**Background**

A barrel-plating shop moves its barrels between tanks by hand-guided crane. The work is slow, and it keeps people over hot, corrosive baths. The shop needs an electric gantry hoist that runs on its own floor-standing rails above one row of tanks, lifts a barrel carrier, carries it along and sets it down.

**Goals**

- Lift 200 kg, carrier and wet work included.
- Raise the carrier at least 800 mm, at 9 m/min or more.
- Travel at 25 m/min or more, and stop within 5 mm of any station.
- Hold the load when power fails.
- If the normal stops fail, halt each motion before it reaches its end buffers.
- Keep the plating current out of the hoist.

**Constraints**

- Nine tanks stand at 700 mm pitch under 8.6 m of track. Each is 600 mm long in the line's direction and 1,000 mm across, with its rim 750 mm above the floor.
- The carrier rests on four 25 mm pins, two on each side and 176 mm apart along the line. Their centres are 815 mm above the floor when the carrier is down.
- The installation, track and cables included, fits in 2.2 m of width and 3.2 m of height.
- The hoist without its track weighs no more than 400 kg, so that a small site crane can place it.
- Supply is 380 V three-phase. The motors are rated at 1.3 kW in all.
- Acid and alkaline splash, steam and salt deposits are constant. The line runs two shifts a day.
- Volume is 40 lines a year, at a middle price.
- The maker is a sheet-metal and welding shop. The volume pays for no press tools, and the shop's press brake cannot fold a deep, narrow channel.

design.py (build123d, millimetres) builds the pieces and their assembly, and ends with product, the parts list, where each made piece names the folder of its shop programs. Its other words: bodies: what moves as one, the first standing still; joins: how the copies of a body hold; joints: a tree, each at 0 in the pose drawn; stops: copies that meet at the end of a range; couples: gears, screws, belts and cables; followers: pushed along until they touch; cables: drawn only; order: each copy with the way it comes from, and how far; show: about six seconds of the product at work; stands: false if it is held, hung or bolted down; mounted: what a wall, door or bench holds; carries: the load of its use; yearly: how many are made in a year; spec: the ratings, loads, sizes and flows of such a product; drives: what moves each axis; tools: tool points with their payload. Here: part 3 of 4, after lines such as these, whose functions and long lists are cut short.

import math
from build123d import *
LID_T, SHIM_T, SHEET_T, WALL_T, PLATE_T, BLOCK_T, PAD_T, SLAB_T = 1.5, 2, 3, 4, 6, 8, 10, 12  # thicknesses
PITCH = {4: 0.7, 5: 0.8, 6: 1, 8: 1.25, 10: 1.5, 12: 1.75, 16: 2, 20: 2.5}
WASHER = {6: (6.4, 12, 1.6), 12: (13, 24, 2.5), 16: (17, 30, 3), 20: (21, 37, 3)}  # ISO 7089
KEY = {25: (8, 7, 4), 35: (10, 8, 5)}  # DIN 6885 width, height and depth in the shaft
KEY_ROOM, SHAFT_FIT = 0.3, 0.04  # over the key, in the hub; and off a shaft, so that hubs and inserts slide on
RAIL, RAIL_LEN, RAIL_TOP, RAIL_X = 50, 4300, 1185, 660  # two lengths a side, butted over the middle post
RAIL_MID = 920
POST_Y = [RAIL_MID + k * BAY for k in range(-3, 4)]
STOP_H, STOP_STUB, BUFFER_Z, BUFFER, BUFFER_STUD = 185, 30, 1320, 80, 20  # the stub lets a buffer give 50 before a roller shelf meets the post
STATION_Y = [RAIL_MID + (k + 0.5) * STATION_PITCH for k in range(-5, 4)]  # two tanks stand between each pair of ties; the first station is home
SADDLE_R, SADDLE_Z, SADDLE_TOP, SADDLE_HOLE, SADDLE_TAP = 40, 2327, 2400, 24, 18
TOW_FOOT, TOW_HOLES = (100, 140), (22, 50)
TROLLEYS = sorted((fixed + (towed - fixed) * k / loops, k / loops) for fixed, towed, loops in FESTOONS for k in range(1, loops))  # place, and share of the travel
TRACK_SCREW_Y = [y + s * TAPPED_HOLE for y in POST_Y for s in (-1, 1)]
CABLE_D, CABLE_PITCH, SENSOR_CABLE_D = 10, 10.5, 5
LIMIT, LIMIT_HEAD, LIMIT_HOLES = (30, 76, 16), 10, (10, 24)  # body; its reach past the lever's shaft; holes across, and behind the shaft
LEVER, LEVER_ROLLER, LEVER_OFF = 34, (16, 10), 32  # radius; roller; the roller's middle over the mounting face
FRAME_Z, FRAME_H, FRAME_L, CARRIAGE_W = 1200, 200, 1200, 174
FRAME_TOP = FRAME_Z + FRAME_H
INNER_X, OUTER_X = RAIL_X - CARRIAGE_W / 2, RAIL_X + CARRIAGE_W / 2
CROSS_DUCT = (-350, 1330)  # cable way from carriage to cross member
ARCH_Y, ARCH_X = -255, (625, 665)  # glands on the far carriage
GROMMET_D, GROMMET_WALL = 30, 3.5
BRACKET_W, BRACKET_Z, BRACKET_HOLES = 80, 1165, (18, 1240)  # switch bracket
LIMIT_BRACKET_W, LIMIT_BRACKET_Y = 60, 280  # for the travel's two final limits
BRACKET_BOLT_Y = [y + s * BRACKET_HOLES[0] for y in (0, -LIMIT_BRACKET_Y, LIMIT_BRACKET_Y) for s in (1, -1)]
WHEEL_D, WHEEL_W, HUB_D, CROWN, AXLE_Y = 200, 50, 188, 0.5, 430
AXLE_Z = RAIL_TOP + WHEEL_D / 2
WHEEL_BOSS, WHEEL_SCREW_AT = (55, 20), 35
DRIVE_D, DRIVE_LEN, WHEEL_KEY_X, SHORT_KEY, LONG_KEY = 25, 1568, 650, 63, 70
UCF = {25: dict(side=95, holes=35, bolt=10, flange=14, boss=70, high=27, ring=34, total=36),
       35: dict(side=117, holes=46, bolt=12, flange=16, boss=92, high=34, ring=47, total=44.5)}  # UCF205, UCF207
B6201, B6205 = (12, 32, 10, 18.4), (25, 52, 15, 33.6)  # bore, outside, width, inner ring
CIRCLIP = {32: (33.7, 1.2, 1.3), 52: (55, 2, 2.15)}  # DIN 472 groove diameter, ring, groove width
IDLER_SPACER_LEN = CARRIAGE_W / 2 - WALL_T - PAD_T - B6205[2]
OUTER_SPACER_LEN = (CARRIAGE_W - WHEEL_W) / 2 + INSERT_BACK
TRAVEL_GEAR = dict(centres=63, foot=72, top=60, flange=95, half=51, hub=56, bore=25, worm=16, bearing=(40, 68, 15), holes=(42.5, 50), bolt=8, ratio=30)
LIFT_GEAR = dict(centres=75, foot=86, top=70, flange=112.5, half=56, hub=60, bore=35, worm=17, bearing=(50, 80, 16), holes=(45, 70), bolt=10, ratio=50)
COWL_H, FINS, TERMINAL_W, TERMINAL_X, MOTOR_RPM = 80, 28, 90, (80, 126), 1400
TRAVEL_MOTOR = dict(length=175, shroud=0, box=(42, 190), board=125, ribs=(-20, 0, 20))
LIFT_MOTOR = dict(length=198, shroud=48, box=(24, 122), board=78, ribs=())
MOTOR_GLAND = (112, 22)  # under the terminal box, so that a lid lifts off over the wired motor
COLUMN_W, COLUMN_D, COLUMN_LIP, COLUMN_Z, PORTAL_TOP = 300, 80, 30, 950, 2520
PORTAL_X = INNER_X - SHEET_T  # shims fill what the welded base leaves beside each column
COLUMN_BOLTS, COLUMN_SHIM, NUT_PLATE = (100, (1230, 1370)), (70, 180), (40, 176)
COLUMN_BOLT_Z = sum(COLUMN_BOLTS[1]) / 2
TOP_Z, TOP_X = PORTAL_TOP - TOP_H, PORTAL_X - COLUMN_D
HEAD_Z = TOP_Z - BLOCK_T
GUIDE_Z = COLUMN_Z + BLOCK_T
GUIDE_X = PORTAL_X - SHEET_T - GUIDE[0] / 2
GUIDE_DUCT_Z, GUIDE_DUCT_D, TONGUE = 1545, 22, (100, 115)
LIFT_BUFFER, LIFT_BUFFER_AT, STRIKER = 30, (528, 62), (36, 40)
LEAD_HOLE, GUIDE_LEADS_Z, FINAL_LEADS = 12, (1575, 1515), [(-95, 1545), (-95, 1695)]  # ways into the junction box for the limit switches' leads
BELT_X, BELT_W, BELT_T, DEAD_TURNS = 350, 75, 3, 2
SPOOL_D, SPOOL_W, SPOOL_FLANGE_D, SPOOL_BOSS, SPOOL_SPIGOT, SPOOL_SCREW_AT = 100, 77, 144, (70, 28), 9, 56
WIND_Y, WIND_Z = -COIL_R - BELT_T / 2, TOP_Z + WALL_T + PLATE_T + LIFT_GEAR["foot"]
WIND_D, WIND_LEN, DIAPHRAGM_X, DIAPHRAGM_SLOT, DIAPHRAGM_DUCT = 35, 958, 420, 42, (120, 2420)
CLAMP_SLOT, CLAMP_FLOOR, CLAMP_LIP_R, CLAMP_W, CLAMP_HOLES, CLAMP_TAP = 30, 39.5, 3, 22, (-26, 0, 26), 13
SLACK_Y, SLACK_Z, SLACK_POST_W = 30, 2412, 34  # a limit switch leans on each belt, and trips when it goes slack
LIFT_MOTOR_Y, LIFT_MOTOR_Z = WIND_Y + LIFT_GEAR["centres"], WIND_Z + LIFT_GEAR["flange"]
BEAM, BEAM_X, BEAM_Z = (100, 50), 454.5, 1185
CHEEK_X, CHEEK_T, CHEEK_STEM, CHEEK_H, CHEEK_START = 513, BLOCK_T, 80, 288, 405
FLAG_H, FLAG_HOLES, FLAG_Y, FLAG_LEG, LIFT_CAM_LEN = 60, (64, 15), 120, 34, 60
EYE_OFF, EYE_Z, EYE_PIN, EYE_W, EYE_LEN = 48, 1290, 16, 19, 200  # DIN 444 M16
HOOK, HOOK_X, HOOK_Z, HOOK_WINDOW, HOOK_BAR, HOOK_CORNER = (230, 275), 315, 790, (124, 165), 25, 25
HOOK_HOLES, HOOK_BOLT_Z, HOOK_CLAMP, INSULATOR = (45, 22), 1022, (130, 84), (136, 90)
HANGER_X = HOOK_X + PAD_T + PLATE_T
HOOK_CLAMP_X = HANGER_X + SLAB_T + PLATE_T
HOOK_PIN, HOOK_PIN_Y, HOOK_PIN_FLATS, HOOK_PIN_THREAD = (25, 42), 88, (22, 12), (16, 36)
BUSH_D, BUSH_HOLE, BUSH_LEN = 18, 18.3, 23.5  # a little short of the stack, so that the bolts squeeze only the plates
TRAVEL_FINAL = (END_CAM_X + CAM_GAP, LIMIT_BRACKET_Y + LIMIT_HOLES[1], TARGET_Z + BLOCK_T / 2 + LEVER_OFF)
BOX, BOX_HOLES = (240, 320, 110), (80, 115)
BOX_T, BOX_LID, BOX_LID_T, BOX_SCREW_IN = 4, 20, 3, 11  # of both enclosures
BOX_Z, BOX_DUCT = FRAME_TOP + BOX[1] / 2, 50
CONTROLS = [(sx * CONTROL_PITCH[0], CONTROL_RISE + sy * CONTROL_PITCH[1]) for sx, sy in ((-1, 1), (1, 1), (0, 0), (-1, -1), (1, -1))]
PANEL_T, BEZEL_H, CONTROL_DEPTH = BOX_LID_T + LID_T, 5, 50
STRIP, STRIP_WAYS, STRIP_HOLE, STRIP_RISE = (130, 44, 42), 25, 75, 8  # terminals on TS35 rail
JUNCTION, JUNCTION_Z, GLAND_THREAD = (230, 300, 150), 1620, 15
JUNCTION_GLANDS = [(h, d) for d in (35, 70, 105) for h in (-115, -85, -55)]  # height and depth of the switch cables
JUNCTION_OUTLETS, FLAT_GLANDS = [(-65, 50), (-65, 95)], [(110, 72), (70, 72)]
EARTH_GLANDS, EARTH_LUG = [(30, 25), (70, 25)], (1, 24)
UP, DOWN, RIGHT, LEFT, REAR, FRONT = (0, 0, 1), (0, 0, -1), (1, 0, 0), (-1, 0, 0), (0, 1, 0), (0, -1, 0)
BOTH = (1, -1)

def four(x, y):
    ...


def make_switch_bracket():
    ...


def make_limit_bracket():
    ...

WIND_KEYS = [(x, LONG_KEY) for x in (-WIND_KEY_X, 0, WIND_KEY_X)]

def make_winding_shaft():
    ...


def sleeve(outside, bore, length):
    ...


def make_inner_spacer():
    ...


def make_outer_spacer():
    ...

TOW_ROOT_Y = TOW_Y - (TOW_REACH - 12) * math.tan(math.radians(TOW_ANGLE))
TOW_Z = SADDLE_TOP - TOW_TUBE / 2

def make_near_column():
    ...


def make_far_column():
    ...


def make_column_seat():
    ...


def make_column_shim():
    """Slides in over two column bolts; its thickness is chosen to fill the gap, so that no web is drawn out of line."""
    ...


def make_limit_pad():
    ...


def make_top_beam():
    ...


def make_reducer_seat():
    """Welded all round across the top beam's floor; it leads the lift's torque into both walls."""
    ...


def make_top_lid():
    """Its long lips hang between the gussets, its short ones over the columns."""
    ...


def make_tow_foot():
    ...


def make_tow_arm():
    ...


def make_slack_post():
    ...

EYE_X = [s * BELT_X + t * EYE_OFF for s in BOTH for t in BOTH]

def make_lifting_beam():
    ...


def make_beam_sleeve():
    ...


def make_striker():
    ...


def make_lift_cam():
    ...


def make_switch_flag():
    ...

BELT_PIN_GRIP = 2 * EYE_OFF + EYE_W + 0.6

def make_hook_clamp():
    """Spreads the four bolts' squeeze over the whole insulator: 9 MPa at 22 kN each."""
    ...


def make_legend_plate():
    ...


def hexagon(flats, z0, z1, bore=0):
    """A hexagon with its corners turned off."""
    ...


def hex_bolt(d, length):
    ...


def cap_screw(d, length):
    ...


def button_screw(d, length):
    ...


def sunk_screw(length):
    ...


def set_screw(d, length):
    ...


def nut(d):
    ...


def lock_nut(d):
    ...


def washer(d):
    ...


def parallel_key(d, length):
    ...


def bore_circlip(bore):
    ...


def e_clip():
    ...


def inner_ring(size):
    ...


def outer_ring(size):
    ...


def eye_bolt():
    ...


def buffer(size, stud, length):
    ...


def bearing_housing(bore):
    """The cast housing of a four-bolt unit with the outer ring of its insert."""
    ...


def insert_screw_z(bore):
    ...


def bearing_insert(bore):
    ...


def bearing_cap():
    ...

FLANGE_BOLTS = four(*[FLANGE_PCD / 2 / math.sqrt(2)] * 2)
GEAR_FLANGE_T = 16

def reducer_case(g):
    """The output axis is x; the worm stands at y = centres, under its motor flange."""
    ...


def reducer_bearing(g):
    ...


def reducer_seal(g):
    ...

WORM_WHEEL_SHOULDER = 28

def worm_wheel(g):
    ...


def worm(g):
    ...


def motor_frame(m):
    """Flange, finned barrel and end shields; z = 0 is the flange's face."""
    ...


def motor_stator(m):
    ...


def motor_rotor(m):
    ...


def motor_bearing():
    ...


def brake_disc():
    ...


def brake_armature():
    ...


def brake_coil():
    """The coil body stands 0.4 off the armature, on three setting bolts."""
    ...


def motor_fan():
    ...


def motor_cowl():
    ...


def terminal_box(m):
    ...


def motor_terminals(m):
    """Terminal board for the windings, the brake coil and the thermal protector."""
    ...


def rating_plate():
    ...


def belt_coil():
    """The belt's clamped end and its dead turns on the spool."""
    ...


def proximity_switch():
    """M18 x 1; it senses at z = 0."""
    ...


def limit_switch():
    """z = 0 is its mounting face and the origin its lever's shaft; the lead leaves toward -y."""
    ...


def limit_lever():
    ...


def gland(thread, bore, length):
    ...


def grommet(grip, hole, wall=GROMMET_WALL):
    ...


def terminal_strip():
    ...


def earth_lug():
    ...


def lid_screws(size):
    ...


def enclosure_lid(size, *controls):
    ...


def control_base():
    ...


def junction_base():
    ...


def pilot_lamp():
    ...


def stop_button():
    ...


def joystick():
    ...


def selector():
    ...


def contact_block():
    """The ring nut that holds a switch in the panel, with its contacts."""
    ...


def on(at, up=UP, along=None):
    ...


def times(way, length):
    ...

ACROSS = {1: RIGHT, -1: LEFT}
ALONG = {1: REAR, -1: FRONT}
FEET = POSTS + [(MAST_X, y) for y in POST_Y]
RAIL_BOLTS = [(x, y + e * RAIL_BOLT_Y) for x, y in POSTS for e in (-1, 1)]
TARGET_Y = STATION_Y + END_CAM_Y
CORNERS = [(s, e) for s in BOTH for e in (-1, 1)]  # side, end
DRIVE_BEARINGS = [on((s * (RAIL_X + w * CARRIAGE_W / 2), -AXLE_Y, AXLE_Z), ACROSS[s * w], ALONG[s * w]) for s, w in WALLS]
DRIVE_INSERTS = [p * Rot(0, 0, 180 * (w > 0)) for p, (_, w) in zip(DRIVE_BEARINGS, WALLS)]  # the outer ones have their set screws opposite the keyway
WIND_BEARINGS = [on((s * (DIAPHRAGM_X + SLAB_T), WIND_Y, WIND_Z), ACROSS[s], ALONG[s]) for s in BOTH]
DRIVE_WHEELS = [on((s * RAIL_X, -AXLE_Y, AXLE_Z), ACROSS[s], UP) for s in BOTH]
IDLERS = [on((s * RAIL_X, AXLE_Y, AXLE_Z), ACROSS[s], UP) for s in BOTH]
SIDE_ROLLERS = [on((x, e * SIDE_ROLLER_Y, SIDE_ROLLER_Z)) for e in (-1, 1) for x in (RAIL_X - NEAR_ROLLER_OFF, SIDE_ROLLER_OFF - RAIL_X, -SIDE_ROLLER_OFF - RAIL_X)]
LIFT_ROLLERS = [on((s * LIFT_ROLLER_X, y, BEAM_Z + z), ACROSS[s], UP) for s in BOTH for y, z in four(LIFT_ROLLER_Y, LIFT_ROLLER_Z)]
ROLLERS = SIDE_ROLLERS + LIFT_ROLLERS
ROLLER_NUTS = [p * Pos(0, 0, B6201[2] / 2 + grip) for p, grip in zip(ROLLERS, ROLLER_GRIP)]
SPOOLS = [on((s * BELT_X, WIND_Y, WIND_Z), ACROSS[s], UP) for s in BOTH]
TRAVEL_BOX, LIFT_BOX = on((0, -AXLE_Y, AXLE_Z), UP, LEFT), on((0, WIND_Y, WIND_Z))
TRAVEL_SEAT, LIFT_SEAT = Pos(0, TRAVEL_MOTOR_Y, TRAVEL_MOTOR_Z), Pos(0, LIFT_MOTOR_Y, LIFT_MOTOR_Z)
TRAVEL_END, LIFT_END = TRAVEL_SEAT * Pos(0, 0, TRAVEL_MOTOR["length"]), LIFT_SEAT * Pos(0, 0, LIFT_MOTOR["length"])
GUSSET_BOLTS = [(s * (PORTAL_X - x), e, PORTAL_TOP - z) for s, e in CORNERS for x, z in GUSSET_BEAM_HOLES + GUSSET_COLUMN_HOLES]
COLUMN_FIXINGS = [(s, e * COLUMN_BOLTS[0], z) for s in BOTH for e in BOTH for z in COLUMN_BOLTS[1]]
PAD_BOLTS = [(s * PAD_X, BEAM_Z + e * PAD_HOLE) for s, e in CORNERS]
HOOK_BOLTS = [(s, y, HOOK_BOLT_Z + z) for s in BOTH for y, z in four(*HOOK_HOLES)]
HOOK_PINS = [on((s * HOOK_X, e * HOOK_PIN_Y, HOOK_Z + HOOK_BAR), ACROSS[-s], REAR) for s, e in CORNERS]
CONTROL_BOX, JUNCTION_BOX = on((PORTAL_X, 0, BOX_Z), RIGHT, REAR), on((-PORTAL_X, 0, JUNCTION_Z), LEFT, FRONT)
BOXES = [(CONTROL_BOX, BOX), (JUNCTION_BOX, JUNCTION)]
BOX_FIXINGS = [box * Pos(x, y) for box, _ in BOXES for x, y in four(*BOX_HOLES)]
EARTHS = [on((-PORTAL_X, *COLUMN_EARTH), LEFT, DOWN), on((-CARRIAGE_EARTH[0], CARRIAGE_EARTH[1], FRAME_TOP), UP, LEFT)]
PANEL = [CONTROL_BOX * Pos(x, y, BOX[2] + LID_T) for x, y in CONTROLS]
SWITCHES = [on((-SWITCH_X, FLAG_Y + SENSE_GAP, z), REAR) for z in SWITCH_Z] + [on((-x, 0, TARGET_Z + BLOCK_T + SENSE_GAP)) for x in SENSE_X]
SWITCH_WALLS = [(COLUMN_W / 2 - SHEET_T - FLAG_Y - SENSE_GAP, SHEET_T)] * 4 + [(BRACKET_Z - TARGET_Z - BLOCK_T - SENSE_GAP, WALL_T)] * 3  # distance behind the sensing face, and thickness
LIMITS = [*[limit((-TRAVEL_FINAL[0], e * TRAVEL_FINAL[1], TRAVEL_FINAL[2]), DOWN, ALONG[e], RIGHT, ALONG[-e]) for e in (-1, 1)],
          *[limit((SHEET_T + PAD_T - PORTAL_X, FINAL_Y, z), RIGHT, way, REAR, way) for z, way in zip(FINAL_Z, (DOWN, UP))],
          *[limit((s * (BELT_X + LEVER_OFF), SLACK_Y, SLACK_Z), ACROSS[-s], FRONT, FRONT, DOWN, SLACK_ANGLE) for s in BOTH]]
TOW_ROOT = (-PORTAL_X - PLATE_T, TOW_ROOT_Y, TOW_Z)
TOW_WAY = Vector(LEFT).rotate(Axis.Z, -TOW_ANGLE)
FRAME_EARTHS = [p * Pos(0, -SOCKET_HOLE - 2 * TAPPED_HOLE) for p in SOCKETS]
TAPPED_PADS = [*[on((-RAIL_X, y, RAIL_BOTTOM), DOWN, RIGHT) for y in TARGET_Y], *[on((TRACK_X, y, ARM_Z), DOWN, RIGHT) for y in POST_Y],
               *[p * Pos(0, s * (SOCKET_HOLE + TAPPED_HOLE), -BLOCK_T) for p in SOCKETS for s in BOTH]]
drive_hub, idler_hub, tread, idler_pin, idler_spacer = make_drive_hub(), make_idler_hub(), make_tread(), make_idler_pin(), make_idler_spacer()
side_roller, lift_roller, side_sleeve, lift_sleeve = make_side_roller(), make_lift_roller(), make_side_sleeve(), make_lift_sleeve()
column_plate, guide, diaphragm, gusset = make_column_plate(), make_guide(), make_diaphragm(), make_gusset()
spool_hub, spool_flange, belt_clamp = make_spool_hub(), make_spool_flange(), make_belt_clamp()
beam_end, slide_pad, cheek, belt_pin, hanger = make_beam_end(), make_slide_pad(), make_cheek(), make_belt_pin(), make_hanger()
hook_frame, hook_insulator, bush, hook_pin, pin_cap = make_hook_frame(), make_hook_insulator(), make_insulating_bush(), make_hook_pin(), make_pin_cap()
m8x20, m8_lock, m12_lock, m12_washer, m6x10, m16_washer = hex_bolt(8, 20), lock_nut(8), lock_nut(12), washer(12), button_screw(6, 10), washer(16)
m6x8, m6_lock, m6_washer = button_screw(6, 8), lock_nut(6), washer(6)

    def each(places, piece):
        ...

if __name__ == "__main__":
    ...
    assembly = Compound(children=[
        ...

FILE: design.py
        *each([Pos(s * WHEEL_KEY_X, -AXLE_Y, AXLE_Z + DRIVE_D / 2 - KEY[DRIVE_D][2]) for s in BOTH], parallel_key(DRIVE_D, SHORT_KEY)),  # Wheel key
        Pos(0, -AXLE_Y, AXLE_Z + DRIVE_D / 2 - KEY[DRIVE_D][2]) * parallel_key(DRIVE_D, LONG_KEY),  # Drive key-1
        *each(DRIVE_WHEELS, drive_hub),  # Drive hub
        *each([p * Pos(0, 0, -WHEEL_W / 2 - OUTER_SPACER_LEN) for p in DRIVE_WHEELS], make_inner_spacer()),  # Inner spacer
        *each([p * Pos(0, 0, WHEEL_W / 2) for p in DRIVE_WHEELS], make_outer_spacer()),  # Outer spacer
        *each(IDLERS, idler_hub),  # Idler hub
        *each(DRIVE_WHEELS + IDLERS, tread),  # Tread
        *each([p * on((d / 2 + KEY[d][1] - KEY[d][2] + 12, 0, -at), RIGHT) for hubs, d, at in ((DRIVE_WHEELS, DRIVE_D, WHEEL_SCREW_AT), (SPOOLS, WIND_D, SPOOL_SCREW_AT)) for p in hubs], set_screw(8, 12)),  # Hub screw
        *each(DRIVE_BEARINGS, bearing_housing(DRIVE_D)),  # Wheel bearing
        *each(DRIVE_INSERTS, bearing_insert(DRIVE_D)),  # Wheel insert
        *each(DRIVE_BEARINGS[::2], bearing_cap()),  # Bearing cap
        *each([p * Pos(x, y, UCF[DRIVE_D]["flange"]) for p in DRIVE_BEARINGS for x, y in four(*[UCF[DRIVE_D]["holes"]] * 2)], hex_bolt(10, 30)),  # Wheel bearing bolt
        *each([p * on((0, (d - SHAFT_FIT) / 2 + 6, insert_screw_z(d)), REAR) for units, d in ((DRIVE_INSERTS, DRIVE_D), (WIND_BEARINGS, WIND_D)) for p in units], set_screw(6, 6)),  # Insert screw
        *each([p * Pos(0, 0, z) for p in IDLERS for z in (0, -B6205[2])], inner_ring(B6205)),  # Idler inner ring
        *each([p * Pos(0, 0, z) for p in IDLERS for z in (0, -B6205[2])], outer_ring(B6205)),  # Idler outer ring
        *each([p * Pos(0, 0, -B6205[2] - CIRCLIP[52][1]) for p in IDLERS], bore_circlip(52)),  # Idler circlip
        *each([p * Pos(0, 0, z) for p in IDLERS for z in (B6205[2], -B6205[2] - IDLER_SPACER_LEN)], idler_spacer),  # Idler spacer
        *each([p * Pos(0, 0, CARRIAGE_W / 2) for p in IDLERS], idler_pin),  # Idler pin
        *each([p * on((0, 0, -CARRIAGE_W / 2), DOWN) for p in IDLERS], washer(20)),  # Idler washer
        *each([p * on((0, 0, -CARRIAGE_W / 2 - WASHER[20][2]), DOWN) for p in IDLERS], lock_nut(20)),  # Idler nut
        *each(SIDE_ROLLERS, side_roller),  # Side roller
        *each(LIFT_ROLLERS, lift_roller),  # Lift roller
        *each([p * Pos(0, 0, -B6201[2] / 2) for p in ROLLERS], inner_ring(B6201)),  # Roller inner ring
        *each([p * Pos(0, 0, -B6201[2] / 2) for p in ROLLERS], outer_ring(B6201)),  # Roller outer ring
        *each([p * Pos(0, 0, -B6201[2] / 2 - CIRCLIP[32][1]) for p in ROLLERS], bore_circlip(32)),  # Roller circlip
        *each([p * Pos(0, 0, B6201[2] / 2) for p in SIDE_ROLLERS], side_sleeve),  # Side sleeve
        *each([p * Pos(0, 0, B6201[2] / 2) for p in LIFT_ROLLERS], lift_sleeve),  # Lift sleeve
        *each([p * on((0, 0, -B6201[2] / 2), DOWN) for p in SIDE_ROLLERS], cap_screw(12, 80)),  # Side axle
        *each([p * on((0, 0, -B6201[2] / 2), DOWN) for p in LIFT_ROLLERS], cap_screw(12, 55)),  # Lift axle
        *each(ROLLER_NUTS, m12_washer),  # Roller washer
        *each([p * Pos(0, 0, WASHER[12][2]) for p in ROLLER_NUTS], m12_lock),  # Roller nut

        Pos(PORTAL_X, 0, COLUMN_Z) * make_near_column(),  # Near column-1
        Pos(-PORTAL_X, 0, COLUMN_Z) * make_far_column(),  # Far column-1
        *each([on((s * PORTAL_X, 0, z), UP, ACROSS[-s]) for s in BOTH for z in (COLUMN_Z, HEAD_Z)], column_plate),  # Column plate
        *each([on((s * GUIDE_X, 0, GUIDE_Z), UP, ALONG[s]) for s in BOTH], guide),  # Guide
        *each([on((s * LIFT_BUFFER_AT[0], e * LIFT_BUFFER_AT[1], z), way) for z, way in ((GUIDE_Z, UP), (HEAD_Z, DOWN)) for s, e in CORNERS], buffer(LIFT_BUFFER, 8, 8)),  # Lift buffer
        *each([on((s * (PORTAL_X - SHEET_T), y, z), ACROSS[-s]) for s, y, z in COLUMN_FIXINGS], hex_bolt(12, 25)),  # Column bolt
        *each([on((s * PORTAL_X, 0, FRAME_TOP), ACROSS[s], ALONG[s]) for s in BOTH], make_column_seat()),  # Column seat
        *each([on((s * (PORTAL_X + SHEET_T / 2), e * (COLUMN_BOLTS[0] + 5), COLUMN_BOLT_Z), ACROSS[e], ALONG[e]) for s, e in CORNERS], make_column_shim()),  # Column shim
        Pos(0, 0, TOP_Z) * make_top_beam(),  # Top beam-1
        Pos(0, 0, TOP_Z + WALL_T) * make_reducer_seat(),  # Reducer seat-1
        *each([on((x, 0, TOP_Z + WALL_T), RIGHT, REAR) for x in (DIAPHRAGM_X, -DIAPHRAGM_X - SLAB_T)], diaphragm),  # Diaphragm
        *each([on((s * PORTAL_X, e * (COLUMN_W + WALL_T) / 2, PORTAL_TOP), ALONG[s], ACROSS[-s]) for s, e in CORNERS], gusset),  # Gusset
        *each([on((x, e * (COLUMN_W / 2 + WALL_T), z), ALONG[e], UP) for x, e, z in GUSSET_BOLTS], m8x20),  # Gusset bolt
        *each([on((x, e * (COLUMN_W / 2 - (WALL_T if abs(x) < TOP_X else SHEET_T)), z), ALONG[-e], RIGHT) for x, e, z in GUSSET_BOLTS], m8_lock),  # Gusset nut
        Pos(0, 0, PORTAL_TOP) * make_top_lid(),  # Top lid-1

        LIFT_BOX * reducer_case(LIFT_GEAR),  # Lift reducer case-1
        *each([LIFT_BOX * on((s * WORM_WHEEL_SHOULDER, 0, 0), ACROSS[s]) for s in BOTH], reducer_bearing(LIFT_GEAR)),  # Lift reducer bearing
        *each([LIFT_BOX * on((s * (LIFT_GEAR["hub"] - 10), 0, 0), ACROSS[s]) for s in BOTH], reducer_seal(LIFT_GEAR)),  # Lift reducer seal
        LIFT_BOX * on((0, 0, 0), RIGHT, UP) * worm_wheel(LIFT_GEAR),  # Lift worm wheel-1
        Pos(0, LIFT_MOTOR_Y, WIND_Z) * worm(LIFT_GEAR),  # Lift worm-1
        LIFT_SEAT * motor_frame(LIFT_MOTOR),  # Lift motor frame-1
        LIFT_SEAT * motor_stator(LIFT_MOTOR),  # Lift stator-1
        LIFT_SEAT * motor_rotor(LIFT_MOTOR),  # Lift rotor-1
        *each([LIFT_SEAT * Pos(0, 0, 6), LIFT_END * Pos(0, 0, -18)], motor_bearing()),  # Lift motor bearing
        LIFT_END * brake_disc(),  # Lift brake disc-1
        LIFT_END * brake_armature(),  # Lift brake armature-1
        LIFT_END * brake_coil(),  # Lift brake coil-1
        LIFT_END * motor_fan(),  # Lift fan-1
        LIFT_END * motor_cowl(),  # Lift cowl-1
        LIFT_SEAT * terminal_box(LIFT_MOTOR),  # Lift terminal box-1
        LIFT_SEAT * motor_terminals(LIFT_MOTOR),  # Lift terminals-1
        *each([LIFT_SEAT * Pos(0, 0, 80), LIFT_END * Pos(0, 0, 9) * Rot(0, 0, 120)], rating_plate()),  # Lift rating plate
        *each([on((x, WIND_Y + y, TOP_Z), DOWN) for x, y in four(*LIFT_GEAR["holes"])], hex_bolt(10, 25)),  # Lift reducer bolt
        Pos(0, WIND_Y, WIND_Z) * make_winding_shaft(),  # Winding shaft-1
        *each([Pos(x, WIND_Y, WIND_Z + WIND_D / 2 - KEY[WIND_D][2]) for x, _ in WIND_KEYS], parallel_key(WIND_D, LONG_KEY)),  # Winding key
        *each(SPOOLS, spool_hub),  # Spool hub
        *each([p * Pos(0, 0, z) for p in SPOOLS for z in (SPOOL_W / 2, -SPOOL_W / 2 - WALL_T)], spool_flange),  # Spool flange
        *each([on((s * BELT_X, WIND_Y, WIND_Z - CLAMP_FLOOR - BELT_T), DOWN, RIGHT) for s in BOTH], belt_clamp),  # Belt clamp
        *each([on((s * BELT_X + x, WIND_Y, WIND_Z - CLAMP_FLOOR - BELT_T - PLATE_T + 0.08), DOWN) for s in BOTH for x in CLAMP_HOLES], sunk_screw(20)),  # Clamp screw
        *each([on((s * BELT_X, WIND_Y, WIND_Z), RIGHT, UP) for s in BOTH], belt_coil()),  # Belt coil
        *each(WIND_BEARINGS, bearing_housing(WIND_D)),  # Winding bearing
        *each(WIND_BEARINGS, bearing_insert(WIND_D)),  # Winding insert
        *each([p * Pos(x, y, UCF[WIND_D]["flange"]) for p in WIND_BEARINGS for x, y in four(*[UCF[WIND_D]["holes"]] * 2)], hex_bolt(12, 30)),  # Winding bearing bolt
        *each([on((s * (BELT_X + LEVER_OFF), SLACK_Y + LIMIT_HOLES[1], TOP_Z + WALL_T), ACROSS[s], ALONG[s]) for s in BOTH], make_slack_post()),  # Slack post

        Pos(0, 0, BEAM_Z) * make_lifting_beam(),  # Lifting beam-1
        *each([Pos(x, 0, BEAM_Z - BEAM[0] / 2) for x in EYE_X], make_beam_sleeve()),  # Beam sleeve
        *each([on((s * BEAM_X, 0, BEAM_Z), ACROSS[s], UP) for s in BOTH], beam_end),  # Beam end
        *each([on((s * (BEAM_X + PLATE_T), 0, BEAM_Z), ACROSS[s], UP) for s in BOTH], slide_pad),  # Slide pad
        *each([on((x, -BEAM[1] / 2 - CHEEK_T, z), FRONT) for x, z in PAD_BOLTS], cap_screw(6, 80)),  # Pad bolt
        *each([on((x, BEAM[1] / 2 + CHEEK_T, z), REAR) for x, z in PAD_BOLTS], m6_lock),  # Pad nut
        *each([on((s * CHEEK_X, e * BEAM[1] / 2, BEAM_Z), times(UP, s * e), ACROSS[s]) for s, e in CORNERS], cheek),  # Cheek
        *each([on((s * LIFT_BUFFER_AT[0], e * LIFT_BUFFER_AT[1], BEAM_Z + v * CHEEK_H / 2), times(UP, v), RIGHT) for v in (-1, 1) for s, e in CORNERS], make_striker()),  # Striker
        on((-CHEEK_X - CHEEK_T, -FLAG_HOLES[0], BEAM_Z), LEFT, FRONT) * make_lift_cam(),  # Lift cam-1
        *each([on((-CHEEK_X - CHEEK_T - BLOCK_T, -FLAG_HOLES[0], BEAM_Z + s * FLAG_HOLES[1]), LEFT) for s in BOTH], cap_screw(5, 16)),  # Cam screw
        Pos(-CHEEK_X, FLAG_HOLES[0], BEAM_Z) * make_switch_flag(),  # Switch flag-1
        *each([on((SHEET_T - CHEEK_X, FLAG_HOLES[0], BEAM_Z + s * FLAG_HOLES[1]), RIGHT) for s in BOTH], cap_screw(5, 10)),  # Flag screw
        *each([Pos(x, 0, EYE_Z) for x in EYE_X], eye_bolt()),  # Eye bolt
        *each([on((x, 0, BEAM_Z + s * BEAM[0] / 2), times(UP, s)) for s in BOTH for x in EYE_X], m16_washer),  # Adjuster washer
        *each([Pos(x, 0, BEAM_Z + BEAM[0] / 2 + WASHER[16][2]) for x in EYE_X], nut(16)),  # Jam nut
        *each([on((x, 0, BEAM_Z - BEAM[0] / 2 - WASHER[16][2]), DOWN) for x in EYE_X], lock_nut(16)),  # Adjuster nut
        *each([on((s * (BELT_X - BELT_PIN_GRIP / 2), 0, EYE_Z), ACROSS[s]) for s in BOTH], belt_pin),  # Belt pin
        *each([on((s * (BELT_X + BELT_PIN_GRIP / 2), 0, EYE_Z), ACROSS[s], DOWN) for s in BOTH], e_clip()),  # Pin clip
        *each([on((s * HANGER_X, 0, HOOK_BOLT_Z), ACROSS[s], ALONG[s]) for s in BOTH], hanger),  # Hanger
        *each([on((s * x, 0, HOOK_BOLT_Z), ACROSS[s], ALONG[s]) for s in BOTH for x in (HANGER_X - PLATE_T, HANGER_X + SLAB_T)], hook_insulator),  # Hook insulator
        *each([on((s * HOOK_CLAMP_X, 0, HOOK_BOLT_Z), ACROSS[s], ALONG[s]) for s in BOTH], make_hook_clamp()),  # Hook clamp
        *each([on((s * HOOK_X, 0, HOOK_Z), ACROSS[s], ALONG[s]) for s in BOTH], hook_frame),  # Hook frame
        *each([on((s * (HOOK_CLAMP_X - BUSH_LEN), y, z), ACROSS[s]) for s, y, z in HOOK_BOLTS], bush),  # Insulating bush
        *each([on((s * HOOK_X, y, z), ACROSS[-s]) for s, y, z in HOOK_BOLTS], hex_bolt(12, 60)),  # Hook bolt
        *each([on((s * (HOOK_CLAMP_X + BLOCK_T), y, z), ACROSS[s]) for s, y, z in HOOK_BOLTS], m12_lock),  # Hook nut
        *each(HOOK_PINS, hook_pin),  # Hook pin
        *each([p * Pos(0, 0, HOOK_PIN[1]) for p in HOOK_PINS], pin_cap),  # Pin cap
        *each([p * on((0, 0, -PAD_T), DOWN) for p in HOOK_PINS], lock_nut(16)),  # Pin nut

        CONTROL_BOX * control_base(),  # Control box-1

        CONTROL_BOX * Pos(0, 0, BOX[2] - BOX_LID) * enclosure_lid(BOX, *CONTROLS),  # Control lid-1
        CONTROL_BOX * Pos(0, 0, BOX[2]) * make_legend_plate(),  # Legend plate-1
        JUNCTION_BOX * junction_base(),  # Junction box-1
        JUNCTION_BOX * Pos(0, 0, JUNCTION[2] - BOX_LID) * enclosure_lid(JUNCTION),  # Junction lid-1
        *each([box * Pos(x, y, size[2]) for box, size in BOXES for x, y in lid_screws(size)], button_screw(5, 30)),  # Cover screw
        *each([box * Pos(0, 0, STRIP_RISE + BOX_T) for box, _ in BOXES], terminal_strip()),  # Terminal strip
        *each([box * Pos(s * STRIP_HOLE, 0, STRIP_RISE + BOX_T + LID_T) for box, _ in BOXES for s in BOTH], button_screw(4, 8)),  # Strip screw
        *each([p * Pos(0, 0, BOX_T) for p in BOX_FIXINGS], m6_washer),  # Sealing washer
        *each([p * Pos(0, 0, BOX_T + WASHER[6][2]) for p in BOX_FIXINGS], button_screw(6, 20)),  # Box screw
        *each([p * on((0, 0, -SHEET_T), DOWN) for p in BOX_FIXINGS], m6_lock),  # Box nut
        *each(PANEL, sleeve(30, 22.2, BEZEL_H)),  # Bezel
        PANEL[0] * Pos(0, 0, BEZEL_H) * pilot_lamp(),  # Red lamp-1
        PANEL[1] * Pos(0, 0, BEZEL_H) * pilot_lamp(),  # Green lamp-1
        PANEL[2] * Pos(0, 0, BEZEL_H) * joystick(),  # Joystick-1
        PANEL[3] * Pos(0, 0, BEZEL_H) * selector(),  # Selector-1
        PANEL[4] * Pos(0, 0, BEZEL_H) * stop_button(),  # Stop button-1
        *each([p * on((0, 0, -PANEL_T), DOWN) for p in PANEL[:2]], sleeve(30, 22, 10)),  # Ring nut
        *each([p * on((0, 0, -PANEL_T), DOWN, RIGHT) for p in PANEL[2:]], contact_block()),  # Contact block
        *each([JUNCTION_BOX * on((-JUNCTION[0] / 2, y, z), LEFT) for y, z in JUNCTION_GLANDS] + [JUNCTION_BOX * on((x, -JUNCTION[1] / 2, z), FRONT) for x, z in EARTH_GLANDS], gland(12, SENSOR_CABLE_D + 0.5, 8)),  # Small gland
        *each([JUNCTION_BOX * on((x, -JUNCTION[1] / 2, z), FRONT) for x, z in JUNCTION_OUTLETS] + [Pos(-x, ARCH_Y, FRAME_TOP) for x in ARCH_X] + [Pos(PORTAL_X + BOX_DUCT, 0, FRAME_TOP + BOX_T)]
              + [seat * on((*MOTOR_GLAND, m["box"][0]), DOWN, RIGHT) for seat, m in ((TRAVEL_SEAT, TRAVEL_MOTOR), (LIFT_SEAT, LIFT_MOTOR))], gland(20, CABLE_D + 0.5, GLAND_THREAD)),  # Gland
        *each([on((-x, ARCH_Y, FRAME_TOP - WALL_T), DOWN) for x in ARCH_X] + [on((PORTAL_X + BOX_DUCT, 0, FRAME_TOP - WALL_T), DOWN)], hexagon(24, 0, 5, 20)),  # Gland nut
        *each([on((s * INNER_X, *CROSS_DUCT), ACROSS[-s]) for s in BOTH], grommet(WALL_T, GROMMET_D)),  # Wall grommet
        JUNCTION_BOX * Pos(0, GUIDE_DUCT_Z - JUNCTION_Z, BOX_T) * grommet(BOX_T + 2 * SHEET_T, GUIDE_DUCT_D, (GUIDE_DUCT_D - CABLE_D) / 2),  # Sealing grommet-1
        *each([JUNCTION_BOX * Pos(0, z - JUNCTION_Z, BOX_T) for z in GUIDE_LEADS_Z], grommet(BOX_T + 2 * SHEET_T, LEAD_HOLE)),  # Guide grommet
        *each([JUNCTION_BOX * Pos(-y, z - JUNCTION_Z, BOX_T) for y, z in FINAL_LEADS], grommet(BOX_T + SHEET_T, LEAD_HOLE)),  # Web grommet
        Pos(-GUIDE_X, 0, TOP_Z) * grommet(BLOCK_T, GROMMET_D),  # Head grommet-1
        on((-DIAPHRAGM_X, *DIAPHRAGM_DUCT), RIGHT) * grommet(SLAB_T, GROMMET_D),  # Diaphragm grommet-1
        *each(EARTHS + FRAME_EARTHS, earth_lug()),  # Earth lug
        *each([p * Pos(0, 0, EARTH_LUG[0]) for p in EARTHS], cap_screw(6, 16)),  # Earth stud
        *each([p * on((0, 0, -t), DOWN) for p, t in zip(EARTHS, (SHEET_T, WALL_T))], m6_lock),  # Earth nut
        Pos(-OUTER_X, 0, BRACKET_Z) * make_switch_bracket(),  # Switch bracket-1
        *each([on((-OUTER_X - WALL_T, y, BRACKET_HOLES[1]), LEFT) for y in BRACKET_BOLT_Y[:2]] + [on((TOW_ROOT[0], TOW_ROOT_Y + y, TOW_Z + z), LEFT) for y, z in four(*TOW_HOLES)], m8x20),  # Bracket bolt
        *each([on((WALL_T - OUTER_X, y, BRACKET_HOLES[1]), RIGHT) for y in BRACKET_BOLT_Y] + [on((SHEET_T - PORTAL_X, TOW_ROOT_Y + y, TOW_Z + z), RIGHT) for y, z in four(*TOW_HOLES)], m8_lock),  # Bracket nut
        *each(SWITCHES, proximity_switch()),  # Proximity switch
        *each([p * Pos(0, 0, wall + (t if back else -4)) for back in (False, True) for p, (wall, t) in zip(SWITCHES, SWITCH_WALLS)], hexagon(24, 0, 4, 18)),  # Switch nut
        *each([Pos(-OUTER_X, e * LIMIT_BRACKET_Y, TRAVEL_FINAL[2]) for e in (-1, 1)], make_limit_bracket()),  # Limit bracket
        *each([on((-OUTER_X - PLATE_T, y, BRACKET_HOLES[1]), LEFT) for y in BRACKET_BOLT_Y[2:]], hex_bolt(8, 25)),  # Limit bolt
        *each([p * Pos(0, -LIMIT_HOLES[1], -PAD_T) for p, _, _ in LIMITS[2:4]], make_limit_pad()),  # Limit pad
        *each([p for p, _, _ in LIMITS], limit_switch()),  # Limit switch
        *each([p for _, p, _ in LIMITS], limit_lever()),  # Limit lever
        *each([p * Pos(s * LIMIT_HOLES[0], -LIMIT_HOLES[1], LIMIT[2]) for p, _, _ in LIMITS for s in BOTH], cap_screw(4, 25)),  # Limit screw
        on((-PORTAL_X, TOW_ROOT_Y, TOW_Z), LEFT, FRONT) * make_tow_foot(),  # Tow foot-1
        on(TOW_ROOT, TOW_WAY, TOW_WAY.rotate(Axis.Z, -90)) * make_tow_arm(),  # Tow arm-1
    ])


# ---- What each piece is
ORANGE, BLUE, GREEN = "#f2400c paint", "#1c62c9 paint", "#b5bd8e paint"
STAINLESS, STEEL, WEBBING = "stainless steel 304", "mild steel S235", "#c8862e fabric"
pieces = {}


def made(material, finish, *names):
    pieces.update({name: {"folder": name.lower().replace(" ", "_"), "material": material, "finish": finish} for name in names})


def bought(what, *names, **facts):
    pieces.update({name: {"bought": what, **facts} for name in names})


def thread(male, d, start, end, pitch=None):
    return {"male": male, "d": d, "pitch": pitch or PITCH[d], "from": list(start), "to": list(end)}


def axial(male, d, z0, z1, pitch=None):
    return [thread(male, d, (0, 0, z0), (0, 0, z1), pitch)]


made(STEEL, GREEN, "Foot", "Post", "Post cap", "Mast", "Tie", "Outrigger", "Mast arm")
made(STAINLESS, ORANGE, "Near carriage", "Far carriage", "Carriage wall", "Nut plate", "Carriage end", "Bearing pad", "Axle pad", "Cross member", "Reducer packer", "Rear member", "Lid lug", "Roller shelf", "Half shelf",
     "Shelf rib", "Hatch", "Cross lid", "Near column", "Far column", "Column plate", "Column seat", "Limit pad", "Guide", "Top beam", "Reducer seat", "Diaphragm", "Gusset", "Top lid", "Slack post",
     "Lifting beam", "Beam sleeve", "Beam end", "Cheek", "Striker", "Hanger", "Hook frame", "Hook clamp", "Switch bracket", "Limit bracket", "Tow foot", "Tow arm", "Tow plate", "Saddle plate", "Idler pin")
made(STAINLESS, "stainless steel", "Rail", "Rail pad", "Tapped pad", "Stop post", "Stop stub", "Buffer plate", "Station plate", "Home plate", "End target", "Reducer shim", "Column shim",
     "Idler spacer", "Inner spacer", "Outer spacer", "Side sleeve", "Lift sleeve", "Spool hub", "Spool flange", "Belt clamp", "Belt pin", "Switch flag", "Lift cam", "Hook pin", "Drive shaft", "Winding shaft")
made("steel C45", "zinc steel", "Drive hub", "Idler hub")
made("TPU", "#b8862d plastic", "Tread")  # urethane, moulded onto the grooved, knurled and primed rim
made("PA6", "white plastic", "Side roller")
made("PA6", "#8d8f90 plastic", "Lift roller")
made("HDPE", "white plastic", "Slide pad")
made("phenolic laminate", "#8a6a3c plastic", "Hook insulator", "Insulating bush")
made("brass C360", "brass", "Pin cap")
made("acrylic", "#3f56d6 plastic", "Legend plate")

# Screws that have no lock nut go in with medium thread locker, but for those of lids, boxes, saddles and earths.
for standard, *names in [
    ("ISO4017 M6x16", "Target screw"), ("ISO4017 M6x20", "Saddle bolt"), ("ISO4017 M8x20", "Gusset bolt", "Bracket bolt"), ("ISO4017 M8x25", "Limit bolt"),
    ("ISO4017 M10x25", "Motor bolt", "Lift reducer bolt"), ("ISO4017 M12x25", "Column bolt"), ("ISO4017 M12x30", "Winding bearing bolt"),
    ("ISO4017 M12x50", "Jack screw"), ("ISO4017 M12x60", "Hook bolt"), ("ISO4032 M12", "Jack nut"),
    ("ISO4762 M4x25", "Limit screw"), ("ISO4762 M5x10", "Flag screw"), ("ISO4762 M5x16", "Cam screw"), ("ISO4762 M6x16", "Earth stud"), ("ISO4762 M6x80", "Pad bolt"), ("ISO4762 M12x55", "Lift axle"), ("ISO4762 M12x80", "Side axle"),
    ("ISO7380 M4x8", "Strip screw"), ("ISO7380 M5x30", "Cover screw"), ("ISO7380 M6x8", "Track screw", "Frame earth screw"), ("ISO7380 M6x10", "Hatch screw", "Lid screw"),
    ("ISO7380 M6x12", "Socket screw"), ("ISO7380 M6x20", "Box screw"), ("ISO10642 M6x20", "Clamp screw"), ("ISO4026 M6x6", "Insert screw"), ("ISO4026 M8x12", "Hub screw"), ("ISO4032 M16", "Jam nut"),
    ("ISO7040 M6", "Box nut", "Earth nut", "Pad nut"), ("ISO7040 M8", "Gusset nut", "Bracket nut"), ("ISO7040 M12", "Roller nut", "Hook nut"),
    ("ISO7040 M16", "Pin nut", "Adjuster nut"), ("ISO7040 M20", "Idler nut"), ("ISO7089 M6", "Target washer"), ("ISO7089 M12", "Roller washer"), ("ISO7089 M16", "Adjuster washer"),
    ("ISO7089 M20", "Idler washer"), ("DIN6799 12", "Pin clip"),
    ("BEARING 6201", "Roller inner ring", "Roller outer ring"), ("BEARING 6205", "Idler inner ring", "Idler outer ring"),
]:
    bought(standard, *names, material=STAINLESS, finish="stainless steel")
bought("CLINCH M6", "Clinch nut", material="stainless steel 420", finish="stainless steel")  # the hardened kind, for stainless sheet
bought("ISO4017 M10x30", "Wheel bearing bolt", material=STAINLESS, finish=ORANGE)
for name, d, length in (("Rail bolt", 10, 20), ("Travel reducer bolt", 8, 25)):
    bought(f"hexagon flange bolt DIN 6921 M{d}x{length}", name, material=STAINLESS, finish="stainless steel", threads=axial(True, d, 0, -length))
bought("NYLON M6", "Sealing washer", material="PA6", finish="white plastic")
bought("parallel key DIN 6885 A 8x7x63", "Wheel key", material="steel C45", finish="steel")
bought("parallel key DIN 6885 A 8x7x70", "Drive key", material="steel C45", finish="steel")
bought("parallel key DIN 6885 A 10x8x70", "Winding key", material="steel C45", finish="steel")
bought("circlip DIN 472 32x1.2", "Roller circlip", material="stainless spring steel 301", finish="stainless steel", flexible=True)
bought("circlip DIN 472 52x2", "Idler circlip", material="stainless spring steel 301", finish="stainless steel", flexible=True)
bought("eye bolt DIN 444 LB M16x200", "Eye bolt", material=STAINLESS, finish="stainless steel", threads=axial(True, 16, -18, -EYE_LEN))
bought("rubber crane buffer 80x80 M12", "End buffer", material="rubber", finish="black rubber", grams=550, threads=axial(True, 12, 0, -BUFFER_STUD))
bought("rubber buffer 30x30 M8", "Lift buffer", material="rubber", finish="black rubber", grams=35, threads=axial(True, 8, 0, -8))
bought("ribbed plug for 50x50x3 tube", "Rail plug", material="LDPE", finish="black plastic")
for bore, unit, housing, insert, grams in ((DRIVE_D, "UCF205", "Wheel bearing", "Wheel insert", (640, 130)), (WIND_D, "UCF207", "Winding bearing", "Winding insert", (1150, 300))):
    what, z = f"four-bolt flange bearing unit {unit}, sealed", insert_screw_z(bore)
    bought(what, housing, material="cast iron", finish=ORANGE, grams=grams[0])
    bought(what, insert, material="bearing steel 100Cr6", finish="steel", grams=grams[1], threads=[thread(False, 6, (0, UCF[bore]["ring"] / 2, z), (0, bore / 2, z))])
bought("closed end cap for UCF205", "Bearing cap", material="PP", finish=ORANGE)
for axis, g, m, kw, stator in (("Travel", TRAVEL_GEAR, TRAVEL_MOTOR, 0.55, 4200), ("Lift", LIFT_GEAR, LIFT_MOTOR, 0.75, 5400)):
    reducer = f"hollow-shaft worm gearbox, reducer size {g['centres']}, {g['ratio']}:1, IEC 80 B5 input"
    motor = f"three-phase brake motor IEC 80 B5, 380 V {kw} kW {MOTOR_RPM} rpm IP55, with thermal protector and spring-applied 8 N m brake, 170 V DC"
    weight = g["centres"] / 75
    taps = [thread(False, 10, (x, g["centres"] + y, g["flange"]), (x, g["centres"] + y, g["flange"] - GEAR_FLANGE_T)) for x, y in FLANGE_BOLTS]
    taps += [thread(False, g["bolt"], (x, y, -g["foot"]), (x, y, 2 * g["bolt"] - g["foot"])) for x, y in four(*g["holes"])]
    bought(reducer, f"{axis} reducer case", material="aluminium A380", finish=BLUE, grams=round(4700 * weight**2, -1), threads=taps)
    bought(reducer, f"{axis} reducer bearing", material="bearing steel 100Cr6", finish="steel", grams=round(260 * weight**2, -1))
    bought(reducer, f"{axis} reducer seal", material="rubber NBR", finish="black rubber", grams=25)
    bought(reducer, f"{axis} worm wheel", material="phosphor bronze", finish="bronze", grams=round(2700 * weight**2, -1))
    bought(reducer, f"{axis} worm", material="case-hardening steel 16MnCr5", finish="steel", grams=round(1000 * weight, -1))
    bought(motor, f"{axis} motor frame", material="aluminium A380", finish=BLUE, grams=2900)
    bought(motor, f"{axis} stator", material="electrical steel M400-50A", finish="copper", grams=stator)
    bought(motor, f"{axis} rotor", material="steel C45", finish="steel", grams=0.6 * stator)
    bought(motor, f"{axis} motor bearing", material="bearing steel 100Cr6", finish="steel", grams=110)
    bought(motor, f"{axis} brake disc", material="bakelite", finish="dark brown plastic", grams=150)
    bought(motor, f"{axis} brake armature", material=STEEL, finish="zinc steel", grams=450)
    bought(motor, f"{axis} brake coil", material=STEEL, finish="black paint", grams=1900)
    bought(motor, f"{axis} fan", material="PP", finish="black plastic", grams=60)
    bought(motor, f"{axis} cowl", material="steel DC01", finish=BLUE, grams=450)
    bought(motor, f"{axis} terminal box", material="aluminium A380", finish=BLUE if axis == "Lift" else "#2b2b30 paint", grams=350,
           threads=[thread(False, 20, (*MOTOR_GLAND, m["box"][0]), (*MOTOR_GLAND, m["box"][0] + 8), 1.5)])
    bought(motor, f"{axis} terminals", material="PBT-GF30 V0", finish="grey plastic", grams=120)
bought(motor, "Lift rating plate", material="aluminium 5052-H32", finish="aluminium", grams=8)
bought("flat lifting belt, polypropylene webbing 75 x 3, 30 kN, sewn eye", "Belt coil", material="fabric", finish=WEBBING)  # its fall and its eye stand among the cables
bought("festoon C-track 30x32x1.5", "Festoon track", material=STAINLESS, finish="stainless steel")
bought("festoon trolley for flat cable, saddle 80 x 68", "Trolley", material="PA6", finish="grey plastic", grams=260)
bought("festoon end clamp for flat cable, saddle 80 x 68", "End saddle", material="PA6", finish="grey plastic", grams=150,
       threads=[thread(False, 6, (s * SADDLE_HOLE, 0, SADDLE_TOP - SADDLE_Z), (s * SADDLE_HOLE, 0, SADDLE_TOP - SADDLE_Z - SADDLE_TAP)) for s in BOTH])
bought("keyed heavy-duty connector socket, 24 poles and earth, 400 V 16 A", "Line socket", material="aluminium A380", finish="grey paint", grams=600)
bought("inductive proximity switch M18x1, 24 V DC PNP normally open 200 mA, 12 mm on all metals, IP67", "Proximity switch", material="brass C360", finish="nickel", grams=70, threads=axial(True, 18, 0, 55, 1))
bought("thin nut M18x1", "Switch nut", material="brass C360", finish="nickel", threads=axial(False, 18, 0, 4, 1))
for name, grams in (("Limit switch", 150), ("Limit lever", 30)):
    bought("roller-lever limit switch, spring return, 1 NO and 1 positive-opening NC, 24 V 3 A, IP67, with lead", name, material="zinc", finish="dark grey paint", grams=grams)
bought("cable gland M12x1.5 IP68", "Small gland", material="PA6", finish="black plastic", threads=axial(True, 12, 0, -8, 1.5))
bought("cable gland M20x1.5 IP68, long thread", "Gland", material="PA6", finish="black plastic", threads=axial(True, 20, 0, -GLAND_THREAD, 1.5))
bought("gland lock nut M20x1.5", "Gland nut", material="PA6", finish="black plastic", threads=axial(False, 20, 0, 5, 1.5))
for name, hole, grip in (("Wall", GROMMET_D, WALL_T), ("Head", GROMMET_D, BLOCK_T), ("Diaphragm", GROMMET_D, SLAB_T)):
    bought(f"rubber grommet {hole} x {grip}", f"{name} grommet", material="rubber EPDM", finish="black rubber")
for name, hole, walls, cable in (("Sealing", GUIDE_DUCT_D, 2, CABLE_D), ("Guide", LEAD_HOLE, 2, SENSOR_CABLE_D), ("Web", LEAD_HOLE, 1, SENSOR_CABLE_D)):
    bought(f"sealing grommet IP67 {hole} x {BOX_T + walls * SHEET_T}, for cable of {cable}", f"{name} grommet", material="rubber EPDM", finish="black rubber")
bought(f"terminal block, {STRIP_WAYS} double-deck ways on TS35 rail, 500 V 20 A", "Terminal strip", material="PA6 V0", finish="grey plastic", grams=380)
gland_taps = [thread(False, 12, (-JUNCTION[0] / 2, y, z), (BOX_T - JUNCTION[0] / 2, y, z), 1.5) for y, z in JUNCTION_GLANDS]
gland_taps += [thread(False, d, (x, -JUNCTION[1] / 2, z), (x, BOX_T - JUNCTION[1] / 2, z), 1.5) for d, places in ((12, EARTH_GLANDS), (20, JUNCTION_OUTLETS)) for x, z in places]
for name, size, colour, taps in (("Control", BOX, "#e4e4ec", []), ("Junction", JUNCTION, "#d4d4cf", gland_taps)):  # their holes are drilled at the bench, and drawn as bought
    what, deep = f"{size[1]}x{size[0]}x{size[2]} IP65", size[2] - BOX_LID
    taps += [thread(False, 5, (x, y, deep), (x, y, deep - 14)) for x, y in lid_screws(size)]
    taps += [thread(False, 4, (s * STRIP_HOLE, 0, STRIP_RISE + BOX_T), (s * STRIP_HOLE, 0, STRIP_RISE - 5)) for s in BOTH]
    bought(f"enclosure {what}, with brass thread inserts", f"{name} box", material="ABS V0", finish=f"{colour} plastic", threads=taps)
    bought(f"gasketed lid for enclosure {what}", f"{name} lid", material="ABS V0", finish=f"{colour} plastic")
bought("bezel ring for 22 mm controls", "Bezel", material="zinc", finish="chrome")
for name, what, colour in (("Red lamp", "LED pilot lamp 22 mm 24 V 0.5 W, red", "#c81e14"), ("Green lamp", "LED pilot lamp 22 mm 24 V 0.5 W, green", "#4fd06a"),
                           ("Joystick", "four-way joystick switch 22 mm, spring return", "#26262a"), ("Selector", "selector switch 22 mm, hand or automatic", "#e8281e"),
                           ("Stop button", "latching emergency stop button 22 mm, 40 mm head, two positive-opening contacts", "#e8141e")):
    bought(f"{what}, IP65 from the front", name, material="PC", finish=f"{colour} plastic", threads=axial(True, 22, -BEZEL_H, -21, 1))
bought("ring terminal M6 for a 2.5 mm2 earth wire", "Earth lug", material="copper", finish="tin")
bought("ring nut M22x1", "Ring nut", material="PA6 V0", finish="black plastic", threads=axial(False, 22, 0, 10, 1))
bought("contact block with ring nut M22x1, 24 V 3 A", "Contact block", material="PA6 V0", finish="dark grey plastic", grams=45, threads=axial(False, 22, 0, 10, 1))


# ---- Order of assembly
def some(name, *numbers):
    return [f"{name}-{k}" for k in numbers]


def run(name, last, first=1):
    return some(name, *range(first, last + 1))


def put(copies, way=UP, travel=100, **more):
    return {"put": [copies] if isinstance(copies, str) else copies, "from": list(way), "travel": travel, **more}


def lead(copies, *moves):
    """Comes in along several straight moves, given from its place outward."""
    return {"put": [copies] if isinstance(copies, str) else copies, "path": [list(m) for m in moves]}


def group(name, *steps):
    return {"group": name, "steps": list(steps)}


def copies_in(steps):
    return [c for step in steps for c in (copies_in(step["steps"]) if "group" in step else step["put"]) if not c.startswith("@")]


def normal(place, sense=1):
    return times([round(v) for v in place.z_axis.direction], sense)


def reducer_parts(axis):
    return [f"{axis} {part}" for part in ("reducer case-1", "reducer bearing-1", "reducer bearing-2", "reducer seal-1", "reducer seal-2", "worm wheel-1", "worm-1")]


def motor_parts(axis):
    return [f"{axis} {part}" for part in ("motor frame-1", "stator-1", "rotor-1", "motor bearing-1", "motor bearing-2", "brake disc-1", "brake armature-1", "brake coil-1",
                                          "fan-1", "cowl-1", "terminal box-1", "terminals-1")] + run("Lift rating plate", 2) * (axis == "Lift")


def motor_steps(axis, first, gland_number):
    return [put(motor_parts(axis), UP, 300), *[lead(some("Motor bolt", first + k, first + k + 2), (0, 0, 27), times(way, 160)) for k, way in enumerate((REAR, FRONT))],
            lead(f"Gland-{gland_number}", (0, 0, -GLAND_THREAD - 2), (100, 0, 0))]


def roller_steps(k):
    """Roller k is built on its axle, which then goes through its shelf or cheek."""
    kind, n = ("Side", k) if k <= len(SIDE_ROLLERS) else ("Lift", k - len(SIDE_ROLLERS))
    out, back = normal(ROLLERS[k - 1]), normal(ROLLERS[k - 1], -1)
    return [group(f"roller {k}", put(f"{kind} roller-{n}"), put([f"Roller inner ring-{k}", f"Roller outer ring-{k}"], back, 40), put(f"Roller circlip-{k}", back, 40),
                  put(f"{kind} axle-{n}", back), put(f"{kind} sleeve-{n}", out)),
            put(f"@roller {k}", back, 120), put(f"Roller washer-{k}", out), put(f"Roller nut-{k}", out)]


def limit_parts(k):
    return [f"Limit switch-{k}", f"Limit lever-{k}"], some("Limit screw", 2 * k - 1, 2 * k)


def under(rail, copies, places):
    """Those of the copies, at places (x, y), that lie under rail number rail."""
    s, e = CORNERS[rail - 1]
    return [c for c, (x, y) in zip(copies, places) if s * x > 0 and e * (y - RAIL_MID) > 0]


N_POSTS, N_TARGETS, N_SWITCHES = len(POST_Y), len(TARGET_Y), len(SWITCHES)
feet, posts, caps, masts, arms = run("Foot", 3 * N_POSTS), run("Post", 2 * N_POSTS), run("Post cap", 2 * N_POSTS), run("Mast", N_POSTS), run("Mast arm", N_POSTS)
ties, outriggers, rails, pads = run("Tie", N_POSTS), run("Outrigger", 2 * N_POSTS), run("Rail", 4), run("Tapped pad", len(TAPPED_PADS))
rail_pads = {k: under(k, run("Rail pad", len(RAIL_BOLTS)), RAIL_BOLTS) + under(k, pads, [(-RAIL_X, y) for y in TARGET_Y]) for k in range(1, 5)}


def trestle_steps(n):
    """Two posts and a mast are one flat weldment, painted before it goes to the site."""
    ends = {0: [put("Saddle plate-1", RIGHT), put(pads[-4:-2], FRONT)], N_POSTS - 1: [put("Saddle plate-2", RIGHT), put(pads[-2:], REAR)]}
    jacks = [2 * k + j for k in range(n, len(FEET), N_POSTS) for j in (1, 2)]
    return [group(f"trestle {n + 1}", put(feet[n::N_POSTS]), put([*posts[n::N_POSTS], masts[n]], UP, 200), put(caps[n::N_POSTS]), put([ties[n], *outriggers[n::N_POSTS]], REAR, 200),
                  put(arms[n]), put(pads[N_TARGETS + n], RIGHT), *ends.get(n, []), put(some("Jack nut", *jacks)), put(some("Jack screw", *jacks))), put(f"@trestle {n + 1}")]


def rail_steps(k, e):
    return [group(f"rail {k}", put(f"Rail-{k}"), put(rail_pads[k], DOWN), put(f"Stop post-{k}"), put(f"Stop stub-{k}", ALONG[-e]), put(f"Buffer plate-{k}", ALONG[-e]),
                  put(f"End buffer-{k}", ALONG[-e]), put(f"Rail plug-{k}"), put(f"Rail plug-{k + 4}", ALONG[e])), put(f"@rail {k}")]


line_steps = [
    *[step for n in range(N_POSTS) for step in trestle_steps(n)],
    *[step for k, (_, e) in enumerate(CORNERS, 1) for step in rail_steps(k, e)], put(run("Rail bolt", len(RAIL_BOLTS)), DOWN),
    lead(["Home plate-1", *run("Station plate", len(STATION_Y) - 1), *run("End target", 2)], (0, 0, -5), (-60, 0, 0), (0, 0, 1500)), put(run("Target washer", 2 * N_TARGETS), DOWN), put(run("Target screw", 2 * N_TARGETS), DOWN),
    *[step for k, e in ((1, -1), (2, 1)) for step in (
        group(f"festoon track {k}", put(f"Festoon track-{k}"), *[put(f"Trolley-{n}", REAR, RAIL_LEN) for n, (y, _) in enumerate(TROLLEYS, 1) if e * (y - RAIL_MID) > 0]),
        put(f"@festoon track {k}", RIGHT, 200))],
    put(run("Track screw", len(TRACK_SCREW_Y)), DOWN, 50, aside={"Trolley-4": [0, 100, 0]}),
    *[step for k, way in ((1, FRONT), (2, REAR)) for pair in [(2 * k - 1, 2 * k)] for step in (
        put(f"End saddle-{k}", DOWN), lead(some("Saddle bolt", *pair), (0, 0, 21), times(way, 120)), put(f"Line socket-{k}", way), put(some("Socket screw", *pair), way),
        put(f"Earth lug-{k + 2}", way), put(f"Frame earth screw-{k}", way))],
]
base_steps = [
    *[group(f"{name} carriage", put(f"{name.title()} carriage-1"), put(run("Clinch nut", 8 * n, 8 * n - 7), DOWN, 250), put([f"Bearing pad-{k}", f"Axle pad-{k}"], DOWN, 200),
            group(f"{name} wall", put(f"Carriage wall-{n}"), put([f"Bearing pad-{k + 1}", f"Axle pad-{k + 1}", *some("Nut plate", k, k + 1)], UP, 200)), put(f"@{name} wall", DOWN, 250),
            put(f"Carriage end-{k}", FRONT), put(f"Carriage end-{k + 1}", REAR)) for name, n, k in (("near", 1, 1), ("far", 2, 3))],
    put("Cross member-1"), put("Reducer packer-1", UP, 300), put(run("Lid lug", 4)), put("@near carriage", RIGHT, 200), put("@far carriage", LEFT, 200), put("Rear member-1", UP, 300),
    put(["Roller shelf-1", "Half shelf-1"], FRONT), put(["Roller shelf-2", "Half shelf-2"], REAR), put(run("Shelf rib", 4), FRONT), put(run("Shelf rib", 8, 5), REAR),
    put("Reducer shim-1", UP, 300), group("travel gearmotor", put(reducer_parts("Travel")), *motor_steps("Travel", 1, 6)), put("@travel gearmotor", UP, 300),
    *[put([f"Wheel bearing-{k}", f"Wheel insert-{k}"], UP, 250) for k in (2, 4)],
    lead("Inner spacer-1", (20, 0, 0), (0, 0, -250)), lead("Inner spacer-2", (-20, 0, 0), (0, 0, -250)),
    *[step for k in (1, 2) for step in (group(f"drive wheel {k}", put(f"Drive hub-{k}"), {"put": [f"Tread-{k}"], "in_place": "poured"}), put(f"@drive wheel {k}", DOWN, 250))],
    put("Drive shaft-1", RIGHT, DRIVE_LEN + 50),
    put("Drive key-1", UP, 300, aside={c: [-190, 0, 0] for c in reducer_parts("Travel") + motor_parts("Travel") + run("Motor bolt", 4) + ["Gland-6"]}),
    *[put(f"{name}-{k}", ACROSS[s], 200) for k, s in ((1, 1), (2, -1)) for name in ("Wheel key", "Outer spacer")], put(run("Hub screw", 2), UP, 200),
    *[step for k, s in ((1, 1), (3, -1)) for step in (put([f"Wheel bearing-{k}", f"Wheel insert-{k}"], ACROSS[s]), put(run("Wheel bearing bolt", 4 * k, 4 * k - 3), ACROSS[s]))],
    # the inner bearings and the reducer are bolted last, where the shaft has set them
    lead(run("Wheel bearing bolt", 8, 5), (-60, 0, 0), (0, 0, 250)), lead(run("Wheel bearing bolt", 16, 13), (60, 0, 0), (0, 0, 250)), put(run("Travel reducer bolt", 4), DOWN),
    put(some("Insert screw", 1, 3), DOWN, 200), put(some("Insert screw", 2, 4), UP, 200), put("Bearing cap-1", RIGHT), put("Bearing cap-2", LEFT),
    *[step for k, s in ((1, 1), (2, -1)) for step in (
        group(f"idler {k}", put(f"Idler hub-{k}"), {"put": [f"Tread-{k + 2}"], "in_place": "poured"},
              *[put([f"Idler inner ring-{n}", f"Idler outer ring-{n}"], ACROSS[-s]) for n in (2 * k - 1, 2 * k)], put(f"Idler circlip-{k}", ACROSS[-s]),
              put(f"Idler spacer-{2 * k - 1}", ACROSS[s]), put(f"Idler spacer-{2 * k}", ACROSS[-s])),
        put(f"@idler {k}", DOWN, 250), put(f"Idler pin-{k}", ACROSS[s], 250), put(f"Idler washer-{k}", ACROSS[-s]), put(f"Idler nut-{k}", ACROSS[-s]))],
    *[step for k in range(1, 7) for step in roller_steps(k)],
    put(["Switch bracket-1", *run("Limit bracket", 2)], LEFT), put(run("Bracket bolt", 2) + run("Limit bolt", 4), LEFT), lead(run("Bracket nut", 6), (25, 0, 0), (0, 0, -150)),
    *[put(parts, DOWN) for k in (1, 2) for parts in limit_parts(k)],
    put(run("Switch nut", 2 * N_SWITCHES, N_SWITCHES + 5), UP), put(run("Proximity switch", N_SWITCHES, 5), DOWN), put(run("Switch nut", N_SWITCHES, 5), DOWN),
    put(run("Gland", 4, 3)), put(run("Gland nut", 2), DOWN, 250), lead("Wall grommet-1", (-30, 0, 0), (0, 0, 150)), lead("Wall grommet-2", (30, 0, 0), (0, 0, 150)),
    put("Earth lug-2"), put("Earth stud-2"), put("Earth nut-2", DOWN, 250), put("Cross lid-1", UP, 300), put(run("Lid screw", 4)), put(run("Hatch", 4)), put(run("Hatch screw", 16)),
]
